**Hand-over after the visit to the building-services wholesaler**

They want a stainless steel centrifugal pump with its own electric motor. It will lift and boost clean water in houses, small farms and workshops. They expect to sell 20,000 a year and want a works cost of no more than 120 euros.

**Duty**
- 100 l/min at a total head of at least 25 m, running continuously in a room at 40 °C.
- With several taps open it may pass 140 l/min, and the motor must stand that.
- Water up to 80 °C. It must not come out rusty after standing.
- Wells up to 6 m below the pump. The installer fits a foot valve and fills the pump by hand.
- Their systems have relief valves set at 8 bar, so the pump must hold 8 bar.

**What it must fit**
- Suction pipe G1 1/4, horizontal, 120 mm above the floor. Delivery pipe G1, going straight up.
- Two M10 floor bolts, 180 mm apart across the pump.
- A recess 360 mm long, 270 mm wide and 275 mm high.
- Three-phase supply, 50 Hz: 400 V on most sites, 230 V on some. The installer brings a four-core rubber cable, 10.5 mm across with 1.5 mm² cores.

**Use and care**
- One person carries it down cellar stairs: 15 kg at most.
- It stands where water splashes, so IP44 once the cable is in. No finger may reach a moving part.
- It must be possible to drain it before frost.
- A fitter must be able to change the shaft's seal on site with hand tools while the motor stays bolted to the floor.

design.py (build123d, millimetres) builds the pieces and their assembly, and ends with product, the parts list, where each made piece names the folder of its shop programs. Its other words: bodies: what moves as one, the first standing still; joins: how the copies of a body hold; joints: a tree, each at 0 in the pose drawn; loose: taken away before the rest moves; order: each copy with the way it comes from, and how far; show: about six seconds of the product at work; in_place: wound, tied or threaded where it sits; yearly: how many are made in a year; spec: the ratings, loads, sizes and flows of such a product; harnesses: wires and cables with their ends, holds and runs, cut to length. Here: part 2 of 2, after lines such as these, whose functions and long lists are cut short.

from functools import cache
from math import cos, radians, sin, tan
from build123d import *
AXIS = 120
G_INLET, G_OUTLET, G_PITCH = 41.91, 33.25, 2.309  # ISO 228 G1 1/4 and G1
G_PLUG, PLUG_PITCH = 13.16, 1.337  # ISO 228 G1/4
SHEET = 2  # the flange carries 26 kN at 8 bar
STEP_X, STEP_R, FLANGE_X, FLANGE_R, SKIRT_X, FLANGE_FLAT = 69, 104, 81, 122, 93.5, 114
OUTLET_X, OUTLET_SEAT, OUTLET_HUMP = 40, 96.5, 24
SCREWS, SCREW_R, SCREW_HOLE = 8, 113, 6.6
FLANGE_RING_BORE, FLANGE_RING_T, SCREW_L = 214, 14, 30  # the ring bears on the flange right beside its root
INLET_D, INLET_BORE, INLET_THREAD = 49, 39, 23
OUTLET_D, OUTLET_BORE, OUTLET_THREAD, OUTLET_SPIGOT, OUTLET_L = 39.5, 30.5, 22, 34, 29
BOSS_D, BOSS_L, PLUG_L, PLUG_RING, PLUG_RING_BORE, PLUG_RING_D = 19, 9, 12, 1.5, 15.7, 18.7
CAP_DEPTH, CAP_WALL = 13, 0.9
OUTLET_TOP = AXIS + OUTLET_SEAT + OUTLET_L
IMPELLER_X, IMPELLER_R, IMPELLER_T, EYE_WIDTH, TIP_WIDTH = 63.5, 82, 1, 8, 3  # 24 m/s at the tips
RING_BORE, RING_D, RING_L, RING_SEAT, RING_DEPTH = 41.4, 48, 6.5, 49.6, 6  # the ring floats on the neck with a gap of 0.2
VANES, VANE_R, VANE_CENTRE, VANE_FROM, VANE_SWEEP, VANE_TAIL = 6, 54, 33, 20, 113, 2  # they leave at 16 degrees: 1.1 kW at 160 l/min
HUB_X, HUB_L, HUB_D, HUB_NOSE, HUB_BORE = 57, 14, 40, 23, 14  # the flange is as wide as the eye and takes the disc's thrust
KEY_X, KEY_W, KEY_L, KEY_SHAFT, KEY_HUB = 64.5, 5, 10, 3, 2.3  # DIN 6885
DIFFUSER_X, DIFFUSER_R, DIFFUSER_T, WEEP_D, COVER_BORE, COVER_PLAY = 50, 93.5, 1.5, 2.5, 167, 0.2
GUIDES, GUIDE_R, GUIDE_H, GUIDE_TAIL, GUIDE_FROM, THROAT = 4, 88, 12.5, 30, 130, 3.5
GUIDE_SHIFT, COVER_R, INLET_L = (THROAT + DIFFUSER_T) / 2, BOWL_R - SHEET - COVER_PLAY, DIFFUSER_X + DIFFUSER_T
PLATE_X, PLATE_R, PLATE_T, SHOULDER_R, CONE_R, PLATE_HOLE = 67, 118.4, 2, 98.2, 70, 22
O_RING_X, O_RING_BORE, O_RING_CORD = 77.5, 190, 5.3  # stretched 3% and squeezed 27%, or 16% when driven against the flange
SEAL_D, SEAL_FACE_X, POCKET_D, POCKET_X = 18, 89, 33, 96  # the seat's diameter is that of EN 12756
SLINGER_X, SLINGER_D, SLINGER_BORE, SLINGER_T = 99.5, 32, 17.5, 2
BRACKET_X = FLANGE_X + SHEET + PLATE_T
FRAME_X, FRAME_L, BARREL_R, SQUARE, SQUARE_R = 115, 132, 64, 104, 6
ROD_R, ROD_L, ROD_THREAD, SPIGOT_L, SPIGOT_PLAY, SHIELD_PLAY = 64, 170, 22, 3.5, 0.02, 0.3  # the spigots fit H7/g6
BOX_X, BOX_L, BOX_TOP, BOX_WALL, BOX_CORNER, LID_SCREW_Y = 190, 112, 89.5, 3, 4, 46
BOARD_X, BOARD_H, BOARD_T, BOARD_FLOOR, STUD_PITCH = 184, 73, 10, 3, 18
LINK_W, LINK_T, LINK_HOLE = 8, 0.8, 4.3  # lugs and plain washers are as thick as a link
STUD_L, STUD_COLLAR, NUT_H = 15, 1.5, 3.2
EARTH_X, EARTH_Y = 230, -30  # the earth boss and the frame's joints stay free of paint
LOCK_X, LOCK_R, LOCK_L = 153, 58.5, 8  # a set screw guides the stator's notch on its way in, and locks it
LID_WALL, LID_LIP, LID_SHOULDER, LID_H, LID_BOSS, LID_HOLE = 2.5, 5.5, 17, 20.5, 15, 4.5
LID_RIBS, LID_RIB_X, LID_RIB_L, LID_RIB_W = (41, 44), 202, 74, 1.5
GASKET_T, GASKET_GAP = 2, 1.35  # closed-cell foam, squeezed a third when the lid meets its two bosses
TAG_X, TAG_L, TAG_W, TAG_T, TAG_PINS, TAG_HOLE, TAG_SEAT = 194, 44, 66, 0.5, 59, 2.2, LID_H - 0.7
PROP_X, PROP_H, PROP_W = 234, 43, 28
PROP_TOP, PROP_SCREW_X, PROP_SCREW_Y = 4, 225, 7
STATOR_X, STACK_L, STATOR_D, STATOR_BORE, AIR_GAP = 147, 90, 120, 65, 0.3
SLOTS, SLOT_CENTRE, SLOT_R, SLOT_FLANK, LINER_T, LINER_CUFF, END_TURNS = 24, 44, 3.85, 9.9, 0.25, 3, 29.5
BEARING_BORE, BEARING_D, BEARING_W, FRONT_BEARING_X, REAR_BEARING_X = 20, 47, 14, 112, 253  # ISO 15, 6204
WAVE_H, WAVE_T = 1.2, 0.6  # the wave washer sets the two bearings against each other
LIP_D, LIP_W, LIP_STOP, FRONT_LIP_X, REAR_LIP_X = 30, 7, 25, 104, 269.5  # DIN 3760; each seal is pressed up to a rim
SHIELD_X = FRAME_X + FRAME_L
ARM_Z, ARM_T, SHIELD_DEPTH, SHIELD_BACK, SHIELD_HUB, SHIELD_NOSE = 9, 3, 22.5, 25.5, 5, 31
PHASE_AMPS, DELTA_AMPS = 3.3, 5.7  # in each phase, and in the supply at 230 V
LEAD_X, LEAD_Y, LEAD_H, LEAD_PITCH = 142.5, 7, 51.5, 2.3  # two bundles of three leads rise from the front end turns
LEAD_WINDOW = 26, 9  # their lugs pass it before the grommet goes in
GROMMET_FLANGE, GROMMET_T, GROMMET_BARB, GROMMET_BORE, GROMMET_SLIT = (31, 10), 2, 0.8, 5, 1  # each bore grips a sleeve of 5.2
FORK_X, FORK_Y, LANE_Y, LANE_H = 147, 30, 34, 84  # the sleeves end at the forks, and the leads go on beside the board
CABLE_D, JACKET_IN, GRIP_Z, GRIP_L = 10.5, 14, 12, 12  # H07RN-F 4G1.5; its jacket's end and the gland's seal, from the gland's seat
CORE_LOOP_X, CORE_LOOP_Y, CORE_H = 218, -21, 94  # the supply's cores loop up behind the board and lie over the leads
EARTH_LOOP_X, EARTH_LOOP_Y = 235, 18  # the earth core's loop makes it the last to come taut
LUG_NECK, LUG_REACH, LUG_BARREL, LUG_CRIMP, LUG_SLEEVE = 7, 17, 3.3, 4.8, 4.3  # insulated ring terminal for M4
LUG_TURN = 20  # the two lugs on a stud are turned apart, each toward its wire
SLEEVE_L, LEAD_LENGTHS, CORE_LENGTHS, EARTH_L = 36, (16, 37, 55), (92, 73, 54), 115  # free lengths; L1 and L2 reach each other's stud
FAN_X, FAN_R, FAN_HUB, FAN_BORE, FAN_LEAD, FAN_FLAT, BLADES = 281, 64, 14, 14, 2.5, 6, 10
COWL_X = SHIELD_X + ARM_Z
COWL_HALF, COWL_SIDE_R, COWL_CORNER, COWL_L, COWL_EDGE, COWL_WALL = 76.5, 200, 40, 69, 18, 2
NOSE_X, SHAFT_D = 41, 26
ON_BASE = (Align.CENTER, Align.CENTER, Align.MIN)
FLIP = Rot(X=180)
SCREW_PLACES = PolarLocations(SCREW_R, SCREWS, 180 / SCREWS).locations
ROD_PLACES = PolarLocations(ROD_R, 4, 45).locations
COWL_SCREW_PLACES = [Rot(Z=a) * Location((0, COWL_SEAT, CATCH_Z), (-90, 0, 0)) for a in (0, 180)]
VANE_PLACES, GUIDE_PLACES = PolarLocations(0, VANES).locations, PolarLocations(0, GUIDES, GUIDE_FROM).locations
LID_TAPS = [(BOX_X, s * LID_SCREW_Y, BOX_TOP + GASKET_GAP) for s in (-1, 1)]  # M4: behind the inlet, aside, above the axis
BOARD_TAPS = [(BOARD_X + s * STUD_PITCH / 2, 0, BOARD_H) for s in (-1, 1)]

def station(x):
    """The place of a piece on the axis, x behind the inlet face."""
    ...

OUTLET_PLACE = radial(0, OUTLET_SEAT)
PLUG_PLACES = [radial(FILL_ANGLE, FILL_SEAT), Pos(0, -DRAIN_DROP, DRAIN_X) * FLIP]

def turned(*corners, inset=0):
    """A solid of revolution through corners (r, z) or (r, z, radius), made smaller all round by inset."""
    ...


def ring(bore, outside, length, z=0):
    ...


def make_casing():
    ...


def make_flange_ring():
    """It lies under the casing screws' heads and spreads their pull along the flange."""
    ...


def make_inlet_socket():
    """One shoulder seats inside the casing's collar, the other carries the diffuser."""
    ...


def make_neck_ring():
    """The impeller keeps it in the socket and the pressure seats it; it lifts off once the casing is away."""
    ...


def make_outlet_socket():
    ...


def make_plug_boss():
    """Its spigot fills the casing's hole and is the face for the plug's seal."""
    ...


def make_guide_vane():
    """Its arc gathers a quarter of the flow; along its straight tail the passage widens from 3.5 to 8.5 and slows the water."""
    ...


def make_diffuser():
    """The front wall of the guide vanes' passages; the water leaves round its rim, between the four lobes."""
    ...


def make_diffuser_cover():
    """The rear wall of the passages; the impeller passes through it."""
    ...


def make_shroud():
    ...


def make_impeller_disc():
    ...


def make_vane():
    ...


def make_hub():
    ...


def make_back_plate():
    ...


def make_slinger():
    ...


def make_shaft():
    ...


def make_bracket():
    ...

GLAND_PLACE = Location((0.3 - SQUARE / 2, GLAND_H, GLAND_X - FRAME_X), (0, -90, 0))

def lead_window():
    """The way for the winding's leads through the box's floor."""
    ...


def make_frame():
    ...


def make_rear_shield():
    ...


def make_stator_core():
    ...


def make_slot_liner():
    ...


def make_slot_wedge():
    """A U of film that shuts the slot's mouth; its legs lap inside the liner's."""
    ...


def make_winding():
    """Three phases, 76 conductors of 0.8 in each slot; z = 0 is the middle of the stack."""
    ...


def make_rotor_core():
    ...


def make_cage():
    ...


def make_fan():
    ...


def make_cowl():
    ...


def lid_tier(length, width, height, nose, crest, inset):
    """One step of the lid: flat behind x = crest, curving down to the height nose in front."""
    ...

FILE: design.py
def lid_form(inset):
    with BuildPart() as form:
        with BuildSketch():
            RectangleRounded(BOX_L - 2 * inset, SQUARE - 2 * inset, BOX_CORNER - inset)
        extrude(amount=LID_LIP - inset, taper=1.5)
        fillet(form.edges().group_by(Axis.Z)[-1], 1)
        add(lid_tier(BOX_L - 5, SQUARE - 5, LID_SHOULDER, 8, -27, inset))
        add(lid_tier(BOX_L - 9, 78, LID_H, 7, -19, inset))
    return form.part


def make_lid():
    with BuildPart() as lid:
        add(lid_form(0))
        add(lid_form(LID_WALL), mode=Mode.SUBTRACT)
        with BuildSketch(Plane.XY.offset(LID_SHOULDER)):  # low ribs along both shoulders
            with Locations(*[(LID_RIB_X - BOX_X, s * y) for y in LID_RIBS for s in (-1, 1)]):
                SlotOverall(LID_RIB_L, LID_RIB_W)
        extrude(amount=0.7, taper=15)
        with Locations((TAG_X - BOX_X, 0, TAG_SEAT)):  # a sunk field for the rating plate
            Box(TAG_L + 2, SQUARE, 1, align=ON_BASE, mode=Mode.SUBTRACT)
        with BuildSketch():  # screw bosses
            with GridLocations(0, SQUARE - 4.8, 1, 2):
                RectangleRounded(12, 4.8, 1)
        extrude(amount=LID_BOSS, taper=1.5)
        with BuildSketch():  # their inner sides draw off the core
            with GridLocations(0, 2 * LID_SCREW_Y - 3.4, 1, 2):
                RectangleRounded(10, 6.4, 3)
        extrude(amount=LID_BOSS, taper=-4)
        with BuildSketch(Plane.XY.offset(LID_BOSS)):
            with GridLocations(0, 2 * LID_SCREW_Y + 10, 1, 2):
                SlotCenterToCenter(10, 9.5, rotation=90)
        extrude(amount=8, taper=-2, mode=Mode.SUBTRACT)
        with GridLocations(0, 2 * LID_SCREW_Y, 1, 2):
            Cone(LID_HOLE / 2 + 0.3, LID_HOLE / 2, LID_BOSS, align=ON_BASE, mode=Mode.SUBTRACT)
        with Locations((TAG_X - BOX_X, 0, TAG_SEAT)):
            with GridLocations(0, TAG_PINS, 1, 2):
                add(turned((0, -7), (2.4, -7), (2.6, -1), (0, -1)))
                Hole(1, 5.5)
    return lid.part


def make_gasket():
    with BuildPart() as gasket:
        with BuildSketch():
            RectangleRounded(BOX_L, SQUARE, BOX_CORNER)
            RectangleRounded(BOX_L - 8, SQUARE - 8, 2, mode=Mode.SUBTRACT)
            with GridLocations(0, 2 * LID_SCREW_Y, 1, 2):
                Circle(4, mode=Mode.SUBTRACT)
        extrude(amount=GASKET_T)
    return gasket.part


def make_lead_grommet():
    """Lines the lead window and grips both bundles. They go in sideways through its slits, which the window then keeps from opening."""
    with BuildPart() as grommet:
        with BuildSketch(Plane.XZ):
            RectangleRounded(*GROMMET_FLANGE, 3)
        extrude(amount=-BOX_TOP)
        Cylinder(BARREL_R, 20, mode=Mode.SUBTRACT)
        add(lead_window())
        with BuildSketch():  # a barb at each end springs out under the barrel
            with Locations((0, STATOR_D / 2 - 1.5)):
                Trapezoid(LEAD_WINDOW[0] + 2 * GROMMET_BARB, 4, 60, rotation=180, align=(Align.CENTER, Align.MIN))
            Circle(STATOR_D / 2, mode=Mode.INTERSECT)
        extrude(amount=2, both=True)
        add(ring(STATOR_D - 2 * GROMMET_T, 2 * (BARREL_R + GROMMET_T), 20, -10), mode=Mode.INTERSECT)
        with BuildSketch(Plane.XZ):
            with GridLocations(2 * LEAD_Y, 0, 2, 1):
                Circle(GROMMET_BORE / 2)
                Rectangle(GROMMET_SLIT, GROMMET_FLANGE[1], align=(Align.CENTER, Align.MAX))
        extrude(amount=-BOX_TOP, mode=Mode.SUBTRACT)
    return grommet.part


def make_rating_plate():
    with BuildPart() as plate:
        with BuildSketch():
            RectangleRounded(TAG_L, TAG_W, 1.5)
            with GridLocations(0, TAG_PINS, 1, 2):
                Circle(TAG_HOLE / 2, mode=Mode.SUBTRACT)
        extrude(amount=TAG_T)
    return plate.part


def make_link():
    with BuildPart() as link:
        with BuildSketch():
            SlotCenterToCenter(STUD_PITCH, LINK_W)
            with GridLocations(STUD_PITCH, 0, 2, 1):
                Circle(LINK_HOLE / 2, mode=Mode.SUBTRACT)
        extrude(amount=LINK_T)
    return link.part


def make_rear_leg():
    wall, web = 2.4, 1.6
    with BuildPart() as prop:
        with BuildSketch(Plane.YZ):
            Rectangle(PROP_W, PROP_H, align=(Align.CENTER, Align.MIN))
        extrude(amount=15, both=True, taper=0.6)
        with BuildSketch(Plane.XZ):
            Polygon((-4, -1), (12, -1), (11, PROP_H + 1), (-13.5, PROP_H + 1), (-13.5, PROP_H - 3), align=None)
        extrude(amount=PROP_W, both=True, mode=Mode.INTERSECT)
        for way in (-1, 1):  # two pockets on each side of a web
            with BuildSketch(Plane.YZ.offset(way * web / 2)):
                with Locations((0, (PROP_H + wall - PROP_TOP) / 2)):
                    with GridLocations((PROP_W - wall) / 2, 0, 2, 1):
                        RectangleRounded((PROP_W - 3 * wall) / 2, PROP_H - wall - PROP_TOP, 1)
            extrude(amount=way * 15, taper=-1, mode=Mode.SUBTRACT)
            fillet(prop.edges(Select.LAST).group_by(Axis((0, 0, 0), (way, 0, 0)))[0], 0.6)
        with BuildSketch(Plane.XY.offset(PROP_H)):  # open slots for two screws
            with Locations(*[(PROP_SCREW_X - PROP_X, s * PROP_SCREW_Y) for s in (-1, 1)]):
                Circle(2.2)
                Polygon((0, -2.2), (0, 2.2), (-8, 2.4), (-8, -2.4), align=None)
        extrude(amount=-PROP_TOP, mode=Mode.SUBTRACT)
    return prop.part


# ---------------------------------------------------------------- bought parts

def hexagon(flats, height):
    corner = flats / 2 / cos(radians(30))
    with BuildPart() as head:
        with BuildSketch():
            RegularPolygon(corner, 6)
        extrude(amount=height)
        add(turned((0, 0), (flats * 0.48 + 2 * height, 0), (flats * 0.48, height), (0, height)), mode=Mode.INTERSECT)
    return head.part


def make_hexagon_screw(d, length, flats, head):
    with BuildPart() as screw:
        add(hexagon(flats, head))
        add(ring(0, d, length, -length))
    return screw.part


def make_plug_seal():
    """The lip that is bonded into the plug's washer, drawn unsqueezed."""
    r, t = PLUG_RING_BORE / 2, PLUG_RING
    return turned((7, 0.5), (7.2, -0.25), (7.5, -0.25), (r, 0), (r, t), (7.5, t + 0.25), (7.2, t + 0.25), (7, t - 0.5))


def make_port_cap(d, flange):
    """Keeps dirt out of a port until its pipe is fitted."""
    r, t = d / 2, CAP_WALL
    return turned((r - t, -t, 0.4), (flange / 2, -t, 0.4), (flange / 2, 0), (r, 0), (r, 4), (r - 0.6, CAP_DEPTH, 1.5), (0, CAP_DEPTH),
                  (0, CAP_DEPTH - t), (r - t - 0.6, CAP_DEPTH - t, 0.6))


def make_casing_screw():
    with BuildPart() as screw:
        add(turned((0, -SCREW_L), (3, -SCREW_L), (3, 0), (5, 0), (5, 6, 0.6), (0, 6)))
        with BuildSketch(Plane.XY.offset(6)):
            RegularPolygon(2.5, 6, major_radius=False)
        extrude(amount=-3.3, mode=Mode.SUBTRACT)
    return screw.part


def make_pan_screw(length):
    with BuildPart() as screw:
        add(turned((0, -length), (2, -length), (2, 0), (4, 0), (4, 3.1, 1.7), (0, 3.1)))
        with Locations((0, 0, 3.1)):
            Box(4.4, 1, 4, mode=Mode.SUBTRACT)
            Box(1, 4.4, 4, mode=Mode.SUBTRACT)
    return screw.part


def make_impeller_nut():
    with BuildPart() as nut:
        add(hexagon(16, 8.4))
        add(turned((0, 8.4), (7.5, 8.4), (7.5, 11.4, 1.1), (0, 11.4)))
        Hole(5)
    return nut.part


def make_tie_rod():
    with BuildPart() as rod:
        add(hexagon(8, 5))
        add(turned((0, -ROD_L), (2.5, -ROD_L), (2.5, 0), (5.9, 0), (5.9, 1), (3.8, 1.9), (0, 1.9)))
    return rod.part


def make_set_screw():
    with BuildPart() as screw:
        add(ring(0, 4, LOCK_L, -LOCK_L))
        with BuildSketch():
            RegularPolygon(1, 6, major_radius=False)
        extrude(amount=-2.5, mode=Mode.SUBTRACT)
    return screw.part


def make_plate_pin():
    return turned((0, -5), (1.05, -5), (1.05, 0), (1.75, 0), (1.75, 1.2, 1.1), (0, 1.2))


def make_terminal_stud():
    with BuildPart() as stud:
        add(ring(0, 4, STUD_L + BOARD_T / 2, -BOARD_T / 2))
        Cylinder(LINK_W / 2, STUD_COLLAR, align=ON_BASE)
    return stud.part


def make_terminal_nut():
    with BuildPart() as nut:
        add(hexagon(7, NUT_H))
        Hole(2)
    return nut.part


def make_key():
    with BuildPart() as key:
        with BuildSketch():
            SlotOverall(KEY_L, KEY_W)
        extrude(amount=KEY_W)
    return key.part


def make_circlip(bore, outside, thickness, gap):
    with BuildPart() as clip:
        add(ring(bore, outside, thickness))
        Box(outside, gap, 3 * thickness, align=(Align.MIN, Align.CENTER, Align.CENTER), mode=Mode.SUBTRACT)
    return clip.part


def make_bearing_inner():
    r, mid = BEARING_BORE / 2, BEARING_W / 2
    return turned((r, 0), (14.3, 0), (14.3, mid - 1), (15.3, mid), (14.3, mid + 1), (14.3, BEARING_W), (r, BEARING_W))


def make_bearing_outer():
    r, mid = BEARING_D / 2, BEARING_W / 2
    return turned((r, 0), (r, BEARING_W), (19.5, BEARING_W), (14.33, BEARING_W - 0.5), (14.33, mid + 1), (15.33, mid), (14.33, mid - 1), (14.33, 0.5), (19.5, 0))


def make_wave_washer():
    wave, turns = (WAVE_H - WAVE_T) / 2, [radians(a) for a in range(0, 360, 10)]
    rims = [Edge.make_spline([(r * cos(a), r * sin(a), wave + wave * cos(3 * a)) for a in turns], periodic=True) for r in (19.6, 23.3)]
    with BuildPart() as washer:
        extrude(Face.make_surface_from_curves(*rims), amount=WAVE_T, dir=(0, 0, 1))
    return washer.part


def make_lip_seal():
    r, rim = SEAL_D / 2, LIP_D / 2
    return turned((r + 1.5, 0), (rim, 0), (rim, LIP_W), (rim - 1.6, LIP_W), (rim - 1.6, 2), (r + 2.4, 2), (r + 2.4, 6.6), (r + 1.6, 6.6), (r, 5), (r + 1.4, 2))


def make_o_ring():
    with BuildPart() as o_ring:
        Torus(SHOULDER_R + O_RING_CORD / 2, O_RING_CORD / 2)  # as stretched onto the shoulder
    return o_ring.part


def make_seal_cup():
    """The parts of the mechanical seal, except its spring, have z = 0 at the sliding faces; its rubber is drawn unsqueezed."""
    floor, rim = POCKET_X - SEAL_FACE_X, POCKET_D / 2 + 0.4
    return turned((14.5, 1.5), (rim, 1.5), (rim, floor, 2), (11.5, floor), (11.5, floor - 1.5), (14.5, floor - 1.5))


def make_seal_seat():
    return ring(20, 29, POCKET_X - SEAL_FACE_X - 1.5)


def make_seal_ring():
    return ring(21, 30, 6, -6)


def make_seal_bellows():
    r = SEAL_D / 2 - 0.4
    return turned((r, -16), (11.8, -16), (11.8, -8), (15, -8), (15, -6), (r, -6))


def make_seal_spring():
    return ring(24, 28, SEAL_FACE_X - 8 - HUB_X - HUB_L)


def make_terminal_board():
    with BuildPart() as board:
        with BuildSketch():
            RectangleRounded(50, 32, 3)
        extrude(amount=BOARD_T)
        with Locations((0, 0, BOARD_T)):
            with GridLocations(STUD_PITCH, STUD_PITCH, 3, 2):
                Hole(2, BOARD_T / 2)
            with GridLocations(STUD_PITCH, 0, 2, 1):  # the earthed screws lie sunk, clear of lugs and links
                CounterBoreHole(2.25, 4.25, BOARD_T - BOARD_FLOOR)
    return board.part


def in_lug(reach):
    """A place on the axis of a lug's barrel, that far from its stud, looking along the wire."""
    return Location((reach, 0, LUG_BARREL / 2), (0, 90, 0))


def make_lug():
    with BuildPart() as lug:
        with BuildSketch():
            Circle(LINK_W / 2)
            Rectangle(LUG_NECK, 3, align=(Align.MIN, Align.CENTER))
            Circle(LINK_HOLE / 2, mode=Mode.SUBTRACT)
        extrude(amount=LINK_T)
        add(in_lug(LUG_NECK - LINK_T) * ring(1.8, LUG_BARREL, LUG_CRIMP))
    return lug.part


def make_lug_sleeve():
    return in_lug(LUG_NECK) * ring(LUG_BARREL, LUG_SLEEVE, LUG_REACH - LUG_NECK)


def make_gland():
    with BuildPart() as gland:
        add(turned((7, -8), (10, -8), (10, 7), (12, 7), (11.5, 27, 3), (6.5, 27, 0.8), (6.5, 24), (7, 24)))
        add(Pos(Z=1) * hexagon(25, 5.5))
        Hole(7, 7)
        with BuildSketch(Plane.XY.offset(7)):  # grip ribs on the cap
            with PolarLocations(11.5, 8):
                RectangleRounded(2.2, 4.5, 0.8)
        extrude(amount=16, taper=1)
    return gland.part


def make_gland_seal():
    return ring(CABLE_D, 14, GRIP_L, GRIP_Z)  # as the cap closes it on the cable


# Terminals. The far row of studs is linked into the star point; the supply goes on the near row.
# Cable, switch, fuses and overload relay are the installer's; the cable's four lugs come on their terminals, ready to crimp.
# A first nut clamps the winding's lug on the stud's collar; links and supply lie on that nut, under a second one.
# Each stud: column, row, and the layers at which its plain washer and its spring washer lie.
STUDS = [(-1, -1, 1, 2), (0, -1, 1, 2), (1, -1, 1, 2), (-1, 1, 1, 2), (0, 1, 3, 4), (1, 1, 0, 3)]
LINKS = [(-0.5, 0), (0.5, 1), (0.5, 2)]  # column and layer; all three are needed for delta


def on_board(column, row, height=0):
    return Pos(BOARD_X + column * STUD_PITCH, row * STUD_PITCH / 2, AXIS + BOARD_H + BOARD_T + height)


def on_nut(column, row, layer):
    return on_board(column, row, STUD_COLLAR + NUT_H + (layer + 1) * LINK_T)


def on_earth(layer):
    """The earth core's lug lies between two washers; the lower one keeps its copper off the aluminium."""
    return Pos(EARTH_X, EARTH_Y, AXIS + BOARD_H + layer * LINK_T)


LUG_PLACES = [*[on_board(c, r, STUD_COLLAR) * Rot(Z=r * (90 + LUG_TURN)) for c, r, _, _ in STUDS],  # the winding's leads
              *[on_nut(c, r, 0) * Rot(Z=r * (90 - LUG_TURN)) for c, r, _, _ in STUDS[:3]], on_earth(1) * Rot(Z=90)]  # the supply's cores


if __name__ == "__main__":
    lid_z = AXIS + BOX_TOP + GASKET_GAP
    plugs = [station(0) * p for p in PLUG_PLACES]
    gland = station(FRAME_X) * GLAND_PLACE * Rot(Z=30)
    bearings = [station(FRONT_BEARING_X), station(REAR_BEARING_X)]
    vane, liner, screw, lug, nut = make_vane(), make_slot_liner(), make_casing_screw(), make_lug(), make_terminal_nut()
    guide, wedge, washer, spring_washer = make_guide_vane(), make_slot_wedge(), ring(4.3, 9, 0.8), ring(4.3, 9, 0.5)
    studs = [on_board(c, r) * Rot(Z=90 * r) for c, r, _, _ in STUDS]
    nut_seats = [on_nut(c, r, layer) for c, r, _, layer in STUDS]
    assembly = Compound(children=[
        station(0) * make_casing(),  # Casing-1
        station(FLANGE_X - FLANGE_RING_T) * make_flange_ring(),  # Flange ring-1
        station(0) * make_inlet_socket(),  # Inlet socket-1
        station(0) * OUTLET_PLACE * make_outlet_socket(),  # Outlet socket-1
        *[p * Pos(Z=-SHEET - BOSS_L) * make_plug_boss() for p in plugs],  # Plug boss
        *[p * ring(PLUG_RING_BORE, PLUG_RING_D, PLUG_RING) for p in plugs],  # Plug washer
        *[p * make_plug_seal() for p in plugs],  # Plug seal
        *[p * Pos(Z=PLUG_RING) * make_hexagon_screw(G_PLUG, PLUG_L, 17, 5.5) for p in plugs],  # Plug
        station(0) * make_port_cap(G_INLET, INLET_D),  # Inlet cap-1
        Pos(OUTLET_X, 0, OUTLET_TOP) * FLIP * make_port_cap(G_OUTLET, OUTLET_D),  # Outlet cap-1
        station(INLET_L - RING_DEPTH) * make_neck_ring(),  # Neck ring-1
        station(DIFFUSER_X) * make_diffuser(),  # Diffuser-1
        *[station(DIFFUSER_X + DIFFUSER_T) * p * guide for p in GUIDE_PLACES],  # Guide vane
        station(DIFFUSER_X + DIFFUSER_T + GUIDE_H) * make_diffuser_cover(),  # Diffuser cover-1
        station(IMPELLER_X) * make_shroud(),  # Shroud-1
        station(IMPELLER_X) * make_impeller_disc(),  # Impeller disc-1
        *[station(IMPELLER_X) * p * vane for p in VANE_PLACES],  # Vane
        station(HUB_X) * make_hub(),  # Hub-1
        station(KEY_X) * Location((HUB_BORE / 2 - KEY_SHAFT, 0, 0), (0, 90, 0)) * make_key(),  # Key-1
        station(HUB_X - 2) * ring(10.5, 20, 2),  # Impeller washer-1
        station(HUB_X - 2) * FLIP * make_impeller_nut(),  # Impeller nut-1
        station(BRACKET_X) * make_back_plate(),  # Back plate-1
        station(O_RING_X) * make_o_ring(),  # O-ring-1
        *[station(FLANGE_X - FLANGE_RING_T) * p * FLIP * screw for p in SCREW_PLACES],  # Casing screw
        station(SEAL_FACE_X) * make_seal_cup(),  # Seal cup-1
        station(SEAL_FACE_X) * make_seal_seat(),  # Seal seat-1
        station(SEAL_FACE_X) * make_seal_ring(),  # Seal ring-1
        station(SEAL_FACE_X) * make_seal_bellows(),  # Seal bellows-1
        station(HUB_X + HUB_L) * make_seal_spring(),  # Seal spring-1
        station(SLINGER_X) * make_slinger(),  # Slinger-1
        station(NOSE_X) * make_shaft(),  # Shaft-1
        station(BRACKET_X) * make_bracket(),  # Bracket-1
        station(FRAME_X) * make_frame(),  # Frame-1
        station(SHIELD_X) * make_rear_shield(),  # Rear shield-1
        *[station(SHIELD_X + SHIELD_BACK) * p * make_tie_rod() for p in ROD_PLACES],  # Tie rod
        *[p * make_bearing_inner() for p in bearings],  # Bearing inner
        *[p * make_bearing_outer() for p in bearings],  # Bearing outer
        station(REAR_BEARING_X + BEARING_W) * make_wave_washer(),  # Wave washer-1
        *[p * make_lip_seal() for p in (station(FRONT_LIP_X + LIP_W) * FLIP, station(REAR_LIP_X))],  # Lip seal
        station(STATOR_X) * make_stator_core(),  # Stator core-1
        *[station(STATOR_X - LINER_CUFF) * p * liner for p in PolarLocations(SLOT_CENTRE, SLOTS)],  # Slot liner
        *[station(STATOR_X - LINER_CUFF) * p * wedge for p in PolarLocations(SLOT_CENTRE, SLOTS)],  # Slot wedge
        station(STATOR_X + STACK_L / 2) * make_winding(),  # Winding-1
        station(LEAD_X) * make_lead_grommet(),  # Lead grommet-1
        Pos(LOCK_X, 0, AXIS + LOCK_R + LOCK_L) * make_set_screw(),  # Stator screw-1
        station(STATOR_X) * make_rotor_core(),  # Rotor core-1
        station(STATOR_X) * make_cage(),  # Cage-1
        station(FAN_X) * make_fan(),  # Fan-1
        station(FAN_X + FAN_HUB) * make_circlip(13.4, 17.6, 1, 3.3),  # Fan circlip-1
        station(COWL_X) * make_cowl(),  # Cowl-1
        *[station(COWL_X) * p * make_hexagon_screw(4, 8, 7, 2.8) for p in COWL_SCREW_PLACES],  # Cowl screw
        Pos(PROP_X) * make_rear_leg(),  # Rear leg-1
        *[Pos(PROP_SCREW_X, s * PROP_SCREW_Y, PROP_H - PROP_TOP + 0.1) * FLIP * make_pan_screw(10) for s in (-1, 1)],  # Leg screw
        Pos(BOARD_X, 0, AXIS + BOARD_H) * make_terminal_board(),  # Terminal board-1
        *[p * make_terminal_stud() for p in studs],  # Terminal stud
        *[Pos(x, y, AXIS + h + BOARD_FLOOR) * make_pan_screw(10) for x, y, h in BOARD_TAPS],  # Board screw
        *[on_nut(c, 1, layer) * make_link() for c, layer in LINKS],  # Link
        *[p * lug for p in LUG_PLACES],  # Lug
        *[p * make_lug_sleeve() for p in LUG_PLACES],  # Lug sleeve
        *[p * Pos(Z=STUD_COLLAR + LINK_T) * nut for p in studs],  # Lug nut
        *[on_nut(c, r, layer) * washer for c, r, layer, _ in STUDS],  # Terminal washer
        *[p * spring_washer for p in (*nut_seats, on_earth(3))],  # Spring washer
        *[p * Pos(Z=0.5) * nut for p in nut_seats],  # Terminal nut
        *[on_earth(layer) * washer for layer in (0, 2)],  # Earth washer
        on_earth(3) * Pos(Z=0.5) * make_pan_screw(10),  # Earth screw-1
        gland * make_gland(),  # Cable gland-1
        gland * make_gland_seal(),  # Gland seal-1
        gland * ring(20, 25, 1.2),  # Gland ring-1
        Pos(BOX_X, 0, AXIS + BOX_TOP) * make_gasket(),  # Gasket-1
        Pos(BOX_X, 0, lid_z) * make_lid(),  # Lid-1
        *[Pos(x, y, lid_z + LID_BOSS) * washer for x, y, _ in LID_TAPS],  # Lid washer
        *[Pos(x, y, lid_z + LID_BOSS + 0.8) * make_pan_screw(22) for x, y, _ in LID_TAPS],  # Lid screw
        Pos(TAG_X, 0, lid_z + TAG_SEAT) * make_rating_plate(),  # Rating plate-1
        *[Pos(TAG_X, s * TAG_PINS / 2, lid_z + TAG_SEAT + TAG_T) * make_plate_pin() for s in (-1, 1)],  # Plate pin
    ])


def made(name, material, finish, **more):
    return {name: {"folder": name.lower().replace(" ", "_"), "material": material, "finish": finish, **more}}


def bought(name, what, material, finish, grams, **more):
    return {name: {"bought": what, "material": material, "finish": finish, "grams": grams, **more}}


def thread(male, d, pitch, start, end):
    return [{"male": male, "d": d, "pitch": pitch, "from": [0, 0, start], "to": [0, 0, end]}]


def copies(name, count):
    return [f"{name}-{k + 1}" for k in range(count)]


def put(names, way, travel):
    return {"put": [names] if isinstance(names, str) else names, "from": list(way), "travel": travel}


STAINLESS, BRIGHT, DIE_CAST = "stainless steel 304", "stainless steel", "aluminium A380"
PAINT, BLUE = "#35608f paint", "#35608f plastic"
SEAL = "mechanical seal 18 x 33 x 25, ceramic on graphite, NBR, 316 spring 20 free, 50 N at 10"
BONDED = "bonded seal 14 x 18.7 x 1.5, stainless 304 with a nitrile lip"
BOARD = "motor terminal board 50 x 32, six M4 collar studs, 500 V 16 A"
LUG = "crimp ring terminal M4, red, 0.5-1.5 mm2, nylon sleeve for 105 C and 600 V"
GLAND = "cable gland M20 x 1.5 with a ribbed round cap, cable 7 to 12 mm, nylon, IP68"
FRONT, REAR, ABOVE, BELOW, NEAR, FAR = (-1, 0, 0), (1, 0, 0), (0, 0, 1), (0, 0, -1), (0, -1, 0), (0, 1, 0)
FILL_WAY = Plane(station(0) * PLUG_PLACES[0]).z_dir
UNCAPPED = {"inlet cap": 60, "outlet cap": 60}
STARTS, ENDS = {"U1": "brown", "V1": "black", "W1": "grey"}, {"W2": "white", "U2": "red", "V2": "orange"}  # IEC 60034-8, in the studs' order


def lug_end(copy, number, **more):
    """A wire's end in the lug of that number, which lies on copy."""
    mouth = Plane(LUG_PLACES[number - 1] * in_lug(LUG_REACH))
    return {"on": copy, "drawn": f"Lug-{number}", "after": f"Lug-{number}", "by": "ring M4", "at": list(mouth.origin), "out": list(mouth.z_dir), **more}


def beside_board(column, row, h):
    return [BOARD_X + column * STUD_PITCH, row * LANE_Y, AXIS + h]


def winding_leads(name, row, colours):
    """Three leads in a glass-silicone sleeve, spliced to the coils and laced into the end turns before varnishing."""
    ends = {"coils": {"on": "Winding-1", "by": "lead", "at": [LEAD_X, row * LEAD_Y, AXIS + LEAD_H], "out": ABOVE, "row": FAR, "pitch": LEAD_PITCH}}
    grip = BARREL_R - GROMMET_T
    holds = {"grommet": {"by": "Lead grommet-1", "at": [LEAD_X, row * LEAD_Y, AXIS + grip], "along": ABOVE, "after": "Lead grommet-1"},
             "fork": {"at": [FORK_X, row * FORK_Y, AXIS + LANE_H], "along": [1, row, 0]}}
    runs, wires = [{"via": ["coils", grip - LEAD_H, "grommet", SLEEVE_L, "fork"], "cover": "white sleeve"}], []
    studs = [(k, c) for k, (c, r, _, _) in enumerate(STUDS, 1) if r == row]
    for pin, ((stud, column), net, length) in enumerate(zip(studs, colours, LEAD_LENGTHS), 1):
        ends[net] = lug_end(f"Terminal stud-{stud}", stud)
        runs.append(["fork", length, *[beside_board(c + 0.5, row, LANE_H) for c in range(-1, column)], net])
        wires.append([net, f"coils.{pin}", f"{net}.1", f"0.75 mm2 silicone 600 V {colours[net]}", PHASE_AMPS])
    return {"name": name, "after": "@stator", "ends": ends, "holds": holds, "runs": runs, "wires": wires}


def supply_cable():
    """The pump is sold without it; it is laid from the gland's mouth inward, as the installer fits it."""
    mouth, grip, jacket = [list((station(FRAME_X) * GLAND_PLACE * Pos(Z=z)).position) for z in (GRIP_Z + GRIP_L, GRIP_Z + GRIP_L / 2, -JACKET_IN)]
    ends = {"mains": {"by": "open", "at": mouth, "out": FAR}, "jacket": {"by": "strip", "at": jacket, "along": FAR},
            "PE": lug_end("Earth screw-1", len(LUG_PLACES), fitted_in_place=True)}
    runs = [["mains", GRIP_L / 2, "gland", GRIP_Z + GRIP_L / 2 + JACKET_IN, "jacket"],
            ["jacket", EARTH_L, *[[x, EARTH_LOOP_Y, AXIS + LANE_H] for x in (CORE_LOOP_X, EARTH_LOOP_X)], "PE"]]
    cores, wires = [["PE", "PE", "PE", "green-yellow", 0]], [["PE", "jacket.PE", "PE.1", "1.5 mm2 flex green-yellow"]]
    for pin, ((column, row, _, _), (net, colour), length) in enumerate(zip(STUDS, STARTS.items(), CORE_LENGTHS), 1):
        line = f"L{pin}"
        ends[line] = lug_end(f"Terminal stud-{pin}", len(STUDS) + pin, fitted_in_place=True)
        runs.append(["jacket", length, [CORE_LOOP_X, CORE_LOOP_Y, AXIS + LANE_H], *[beside_board(c + 0.75, row, CORE_H) for c in range(1, column - 1, -1)], line])
        cores.append([line, line, line, colour, DELTA_AMPS])
        wires.append([f"{line}>{net}", f"jacket.{line}", f"{line}.1", f"1.5 mm2 flex {colour}", DELTA_AMPS])
    return {"name": "Installer's supply", "after": "Cable gland-1", "ends": ends, "runs": runs, "wires": wires,
            "holds": {"gland": {"by": "Gland seal-1", "at": grip, "along": FAR}},
            "cables": [{"kind": "4x1.5 rubber cable H07RN-F", "d": CABLE_D, "from": "mains", "to": "jacket", "cores": cores}]}


product = {
    "name": "Stainless steel centrifugal pump",
    "yearly": 20000,
    "pieces": {
        **made("Casing", STAINLESS, BRIGHT),
        **made("Flange ring", "aluminium 6082-T6", "aluminium"),
        **made("Inlet socket", STAINLESS, BRIGHT, threads=thread(False, G_INLET, G_PITCH, 0, INLET_THREAD)),
        **made("Outlet socket", STAINLESS, BRIGHT, threads=thread(False, G_OUTLET, G_PITCH, OUTLET_L, OUTLET_L - OUTLET_THREAD)),
        **made("Plug boss", STAINLESS, BRIGHT, threads=thread(False, G_PLUG, PLUG_PITCH, 0, BOSS_L)),
        **made("Diffuser", STAINLESS, BRIGHT),
        **made("Guide vane", STAINLESS, BRIGHT),
        **made("Diffuser cover", STAINLESS, BRIGHT),
        **made("Neck ring", "PTFE", "white plastic"),
        **made("Shroud", STAINLESS, BRIGHT),
        **made("Impeller disc", STAINLESS, BRIGHT),
        **made("Vane", STAINLESS, BRIGHT),
        **made("Hub", STAINLESS, BRIGHT),
        **made("Back plate", STAINLESS, BRIGHT),
        **made("Slinger", "rubber NBR", "black rubber"),
        **made("Shaft", "stainless steel 430", BRIGHT),
        **made("Bracket", DIE_CAST, PAINT),
        **made("Frame", DIE_CAST, PAINT),
        **made("Rear shield", DIE_CAST, "aluminium"),
        **made("Stator core", "electrical steel M400-50A", "steel"),
        **made("Slot liner", "polyester film", "white plastic"),
        **made("Slot wedge", "PET", "white plastic"),
        **made("Winding", "copper winding", "copper"),
        **made("Rotor core", "electrical steel M400-50A", "blackened steel"),
        **made("Cage", "aluminium A356", "aluminium"),
        **made("Fan", "PP", "black plastic"),
        **made("Cowl", "PP", BLUE),
        **made("Rear leg", "PA6-GF30", BLUE),
        **made("Lid", "PC-ABS V0", BLUE),
        **made("Gasket", "foam", "black rubber"),  # closed-cell EPDM
        **made("Lead grommet", "silicone", "black rubber"),
        **made("Rating plate", "aluminium 1050-H14", "aluminium"),
        **made("Link", "brass C260", "brass"),
        **bought("Plug", "hexagon head screw plug G1/4, stainless 304", STAINLESS, BRIGHT, 22, threads=thread(True, G_PLUG, PLUG_PITCH, 0, -PLUG_L)),
        **bought("Plug washer", BONDED, STAINLESS, BRIGHT, 1),
        **bought("Plug seal", BONDED, "rubber NBR", "black rubber", 0.1),
        **bought("Inlet cap", "flanged push-in dust cap for G1 1/4, LDPE", "LDPE", "light grey plastic", 2.8),
        **bought("Outlet cap", "flanged push-in dust cap for G1, LDPE", "LDPE", "light grey plastic", 2),
        **bought("Key", "parallel key DIN6885 A 5 x 5 x 10, stainless 304", STAINLESS, BRIGHT, 1.8),
        **bought("Seal cup", SEAL, "rubber NBR", "black rubber", 2),
        **bought("Seal seat", SEAL, "graphite", "black", 3.5),
        **bought("Seal ring", SEAL, "alumina ceramic", "white", 8),
        **bought("Seal bellows", SEAL, "rubber NBR", "black rubber", 3),
        **bought("Seal spring", SEAL, "stainless steel 316", BRIGHT, 8),
        **bought("Fan circlip", "shaft circlip DIN 471 14 x 1, groove 13.4 x 1.1", "spring steel", "blackened steel", 0.7, flexible=True),
        **bought("Wave washer", "wave spring washer for bearing 6204, 46.6 x 39.2 x 0.6, 2.7 free, 120 N at 1.2", "spring steel", "bright steel", 2.3, flexible=True),
        **bought("Lip seal", "rotary shaft seal 18 x 30 x 7, type A, nbr", "rubber NBR", "black rubber", 7),
        **bought("Terminal board", BOARD, "BMC", "white plastic", 28),
        **bought("Terminal stud", BOARD, "brass", "brass", 2.6, threads=thread(True, 4, 0.7, STUD_COLLAR, STUD_L)),
        **bought("Lug", LUG, "copper, tinned", "tin", 0.6),
        **bought("Lug sleeve", LUG, "pa6", "red plastic", 0.1),
        **bought("Cable gland", GLAND, "pa6", "#a8a8a8 plastic", 11, threads=thread(True, 20, 1.5, 0, -8)),
        **bought("Gland seal", GLAND, "rubber", "black rubber", 1.5),
        **bought("Gland ring", GLAND, "rubber", "black rubber", 0.3),
        **bought("Tie rod", f"motor tie bolt M5 x {ROD_L} with a serrated hexagon flange head, class 8.8, zinc plated", "steel, class 8.8", "zinc steel", 29,
                 threads=thread(True, 5, 0.8, ROD_THREAD - ROD_L, -ROD_L)),
        **bought("Plate pin", "round head grooved pin ISO 8746 2 x 5, brass", "brass", "brass", 0.25),
        "Casing screw": {"bought": f"ISO4762 M6x{SCREW_L}", "material": STAINLESS, "finish": BRIGHT},
        "Impeller washer": {"bought": "ISO7089 M10", "material": STAINLESS, "finish": BRIGHT},
        "Impeller nut": {"bought": "ISO7040 M10", "material": STAINLESS, "finish": BRIGHT},
        "O-ring": {"bought": f"ORING {O_RING_BORE}x{O_RING_CORD}", "material": "rubber NBR"},
        "Cowl screw": {"bought": "ISO4017 M4x8"},  # a spanner reaches the lower one with the pump bolted down
        "Stator screw": {"bought": f"ISO4026 M4x{LOCK_L}"},
        "Leg screw": {"bought": "ISO7045 M4x10"},
        "Bearing inner": {"bought": "BEARING 6204"},
        "Bearing outer": {"bought": "BEARING 6204"},
        "Board screw": {"bought": "ISO7045 M4x10"},
        "Lug nut": {"bought": "ISO4032 M4", "material": "brass", "finish": "brass"},
        "Terminal washer": {"bought": "ISO7089 M4", "material": "brass", "finish": "brass"},
        "Terminal nut": {"bought": "ISO4032 M4", "material": "brass", "finish": "brass"},

        "Spring washer": {"bought": "DIN137 M4"},
        "Lid washer": {"bought": "NYLON M4"},
        "Earth washer": {"bought": "ISO7089 M4"},
        "Earth screw": {"bought": "ISO7045 M4x10"},
        "Lid screw": {"bought": "ISO7045 M4x22", "material": STAINLESS, "finish": BRIGHT},
    },
    "bodies": {
        "frame": ["Bracket-1"],
        "rotor": ["Shaft-1", "Rotor core-1", "Cage-1", *copies("Bearing inner", 2), "Slinger-1", "Seal ring-1", "Seal bellows-1", "Seal spring-1",
                  "Key-1", "Hub-1", "Impeller disc-1", *copies("Vane", VANES), "Shroud-1", "Impeller washer-1", "Impeller nut-1", "Fan-1", "Fan circlip-1"],
        "inlet cap": ["Inlet cap-1"],
        "outlet cap": ["Outlet cap-1"],
    },
    "joins": [
        *[[piece, "Casing-1", "weld"] for piece in ("Inlet socket-1", "Outlet socket-1", *copies("Plug boss", 2), "Diffuser cover-1")],  # laser seams
        ["Diffuser-1", "Inlet socket-1", "weld"],
        *[[vane, plate, "weld"] for vane in copies("Vane", VANES) for plate in ("Impeller disc-1", "Shroud-1")],  # laser, through the plates
        *[[vane, plate, "weld"] for vane in copies("Guide vane", GUIDES) for plate in ("Diffuser-1", "Diffuser cover-1")],
        ["Hub-1", "Impeller disc-1", "weld"],  # laser, round the flange's rim and round the disc's bore
        ["Stator core-1", "Frame-1", "press"],  # the frame is shrunk on hot
        *[[film, piece, "glue"] for film in copies("Slot liner", SLOTS) + copies("Slot wedge", SLOTS)
          for piece in ("Stator core-1", "Winding-1")],  # impregnating varnish
        ["Cage-1", "Rotor core-1", "overmould"],
        ["Rotor core-1", "Shaft-1", "press"],  # shrunk on at 250 C
        *[[piece, "Shaft-1", "press"] for piece in (*copies("Bearing inner", 2), "Fan-1")],
        *[[piece, "Shaft-1", "press"] for piece in ("Slinger-1", "Seal bellows-1")],  # rubber, stretched on
        ["Lip seal-1", "Bracket-1", "press"], ["Lip seal-2", "Rear shield-1", "press"],
        ["Seal cup-1", "Back plate-1", "press"],
        ["Fan circlip-1", "Shaft-1", "snap"], ["Cowl-1", "Rear shield-1", "snap"], ["Lead grommet-1", "Frame-1", "snap"],
        ["O-ring-1", "Back plate-1", "press"],  # stretched over the shoulder
        *[[pin, "Lid-1", "press"] for pin in copies("Plate pin", 2)],
    ],
    "joints": [
        {"name": "shaft", "type": "hinge", "on": "frame", "moves": "rotor", "at": [FRONT_BEARING_X, 0, AXIS], "axis": FRONT},
        *[{"name": cap, "type": "slide", "on": "frame", "moves": cap, "at": at, "axis": way, "range": [0, 60], "loose": True}
          for cap, at, way in (("inlet cap", [0, 0, AXIS], FRONT), ("outlet cap", [OUTLET_X, 0, OUTLET_TOP], ABOVE))],
    ],
    "harnesses": [winding_leads("Phase starts", -1, STARTS), winding_leads("Phase ends", 1, ENDS), supply_cable()],
    "order": [  # stator, cowl and leg screws go in with locking compound, which no join names
        {"put": ["Bracket-1"]},
        put("Lip seal-1", REAR, 40),
        {"group": "rotor", "steps": [
            {"put": ["Rotor core-1"]}, put("Cage-1", REAR, 110),  # the cage is cast into the core, not slid on
            put("Shaft-1", REAR, 220), put(["Bearing inner-1", "Bearing outer-1"], FRONT, 100), put(["Bearing inner-2", "Bearing outer-2"], REAR, 60)]},
        put("@rotor", REAR, 120),
        {"group": "stator", "steps": [
            {"put": ["Stator core-1"]}, put(copies("Slot liner", SLOTS), REAR, 100), put(copies("Slot wedge", SLOTS), REAR, 100),
            {"put": ["Winding-1"], "in_place": "wound"}]},  # one stroke of the inserter draws in coils and wedges
        {"group": "housing", "steps": [{"put": ["Frame-1"]}, put("Stator screw-1", ABOVE, 40), put("@stator", FRONT, 160),
                                       put("Lead grommet-1", ABOVE, 15)]},  # the leads go up through the window while the frame's front is open
        put("@housing", REAR, 200),
        {"group": "shield", "steps": [{"put": ["Rear shield-1"]}, put("Lip seal-2", FRONT, 40), put("Wave washer-1", FRONT, 40)]},
        put("@shield", REAR, 60),
        put(copies("Tie rod", 4), REAR, 200),
        {"group": "back plate", "steps": [{"put": ["Back plate-1"]}, put(["Seal cup-1", "Seal seat-1"], FRONT, 40), put("O-ring-1", FRONT, 20)]},
        put("Slinger-1", FRONT, 70),
        put("@back plate", FRONT, 70),
        put(["Seal ring-1", "Seal bellows-1"], FRONT, 60), put("Key-1", FAR, 10), put("Seal spring-1", FRONT, 60),
        {"group": "impeller", "steps": [
            {"put": ["Hub-1"]}, put("Impeller disc-1", FRONT, 20), put(copies("Vane", VANES), FRONT, 20), put("Shroud-1", FRONT, 20)]},
        put("@impeller", FRONT, 40),
        put("Impeller washer-1", FRONT, 30),
        put("Impeller nut-1", FRONT, 30),
        put("Neck ring-1", FRONT, 20),
        {"group": "diffuser", "steps": [{"put": ["Diffuser-1"]}, put(copies("Guide vane", GUIDES), REAR, 20), put("Diffuser cover-1", REAR, 20)]},
        {"group": "casing", "steps": [
            {"put": ["Casing-1"]}, put("Flange ring-1", FRONT, 80),  # it cannot pass the outlet socket later
            put("Plug boss-1", -FILL_WAY, 15), put("Plug boss-2", REAR, 70), put("Outlet socket-1", ABOVE, 40),
            put("Inlet socket-1", REAR, 100), put("@diffuser", REAR, 50)]},
        put("@casing", FRONT, 70),
        put(copies("Casing screw", SCREWS), FRONT, 40),
        put(["Plug washer-1", "Plug seal-1"], FILL_WAY, 20), put("Plug-1", FILL_WAY, 20),
        put(["Plug washer-2", "Plug seal-2"], FRONT, 20), put("Plug-2", FRONT, 20),
        put("Fan-1", REAR, 40), put("Fan circlip-1", REAR, 30), put("Cowl-1", REAR, 60), put("Cowl screw-1", ABOVE, 20), put("Cowl screw-2", BELOW, 20),
        put("Rear leg-1", BELOW, 20), put(copies("Leg screw", 2), BELOW, 50),
        put(["Terminal board-1", *copies("Terminal stud", 6)], ABOVE, 40),
        put([*copies("Board screw", 2), "Earth washer-1"], ABOVE, 40),
        put(copies("Lug", 6) + copies("Lug sleeve", 6), ABOVE, STUD_L), put(copies("Lug nut", 6), ABOVE, 30),
        put(["Link-1", "Terminal washer-6"], ABOVE, 30), put("Link-2", ABOVE, 30), put("Link-3", ABOVE, 30),
        put(["Cable gland-1", "Gland seal-1", "Gland ring-1"], NEAR, 30), put(copies("Lug", 10)[6:] + copies("Lug sleeve", 10)[6:], ABOVE, STUD_L),
        put([*copies("Terminal washer", 5), "Earth washer-2"], ABOVE, 30),
        put(copies("Spring washer", 7), ABOVE, 30), put([*copies("Terminal nut", 6), "Earth screw-1"], ABOVE, 30),
        {"group": "lid", "steps": [{"put": ["Lid-1"]}, put("Rating plate-1", ABOVE, 10), put(copies("Plate pin", 2), ABOVE, 10)]},
        put("Gasket-1", ABOVE, 20), put("@lid", ABOVE, 30), put(copies("Lid washer", 2), ABOVE, 20), put(copies("Lid screw", 2), ABOVE, 30),
        put("Inlet cap-1", FRONT, 20), put("Outlet cap-1", ABOVE, 20),
    ],
    "show": [{"move": UNCAPPED, "seconds": 1.5}, {"move": {"shaft": 1800}, "seconds": 4.5, "steady": True}],
    "spec": {
        "volts": 400, "watts": 1100, "ip": 44,  # watts at the shaft; IP44 once a cable fills the gland
        "size": [CAP_WALL + COWL_X + COWL_L, 2 * FLANGE_R, OUTLET_TOP + CAP_WALL], "grams": 16000,
        "mates": [["Inlet socket-1", "G1 1/4 port"], ["Outlet socket-1", "G1 port"]],
        "loads": [{"in": "Casing-1", "bar": 8}, {"joint": "shaft", "newton_metres": 3.8}],
        "flows": [{"of": "water", "bar": 8, "in": [INLET_THREAD, 0, AXIS], "out": [OUTLET_X, 0, OUTLET_TOP - OUTLET_THREAD], "open": UNCAPPED, "bore": TIP_WIDTH}],
    },
}
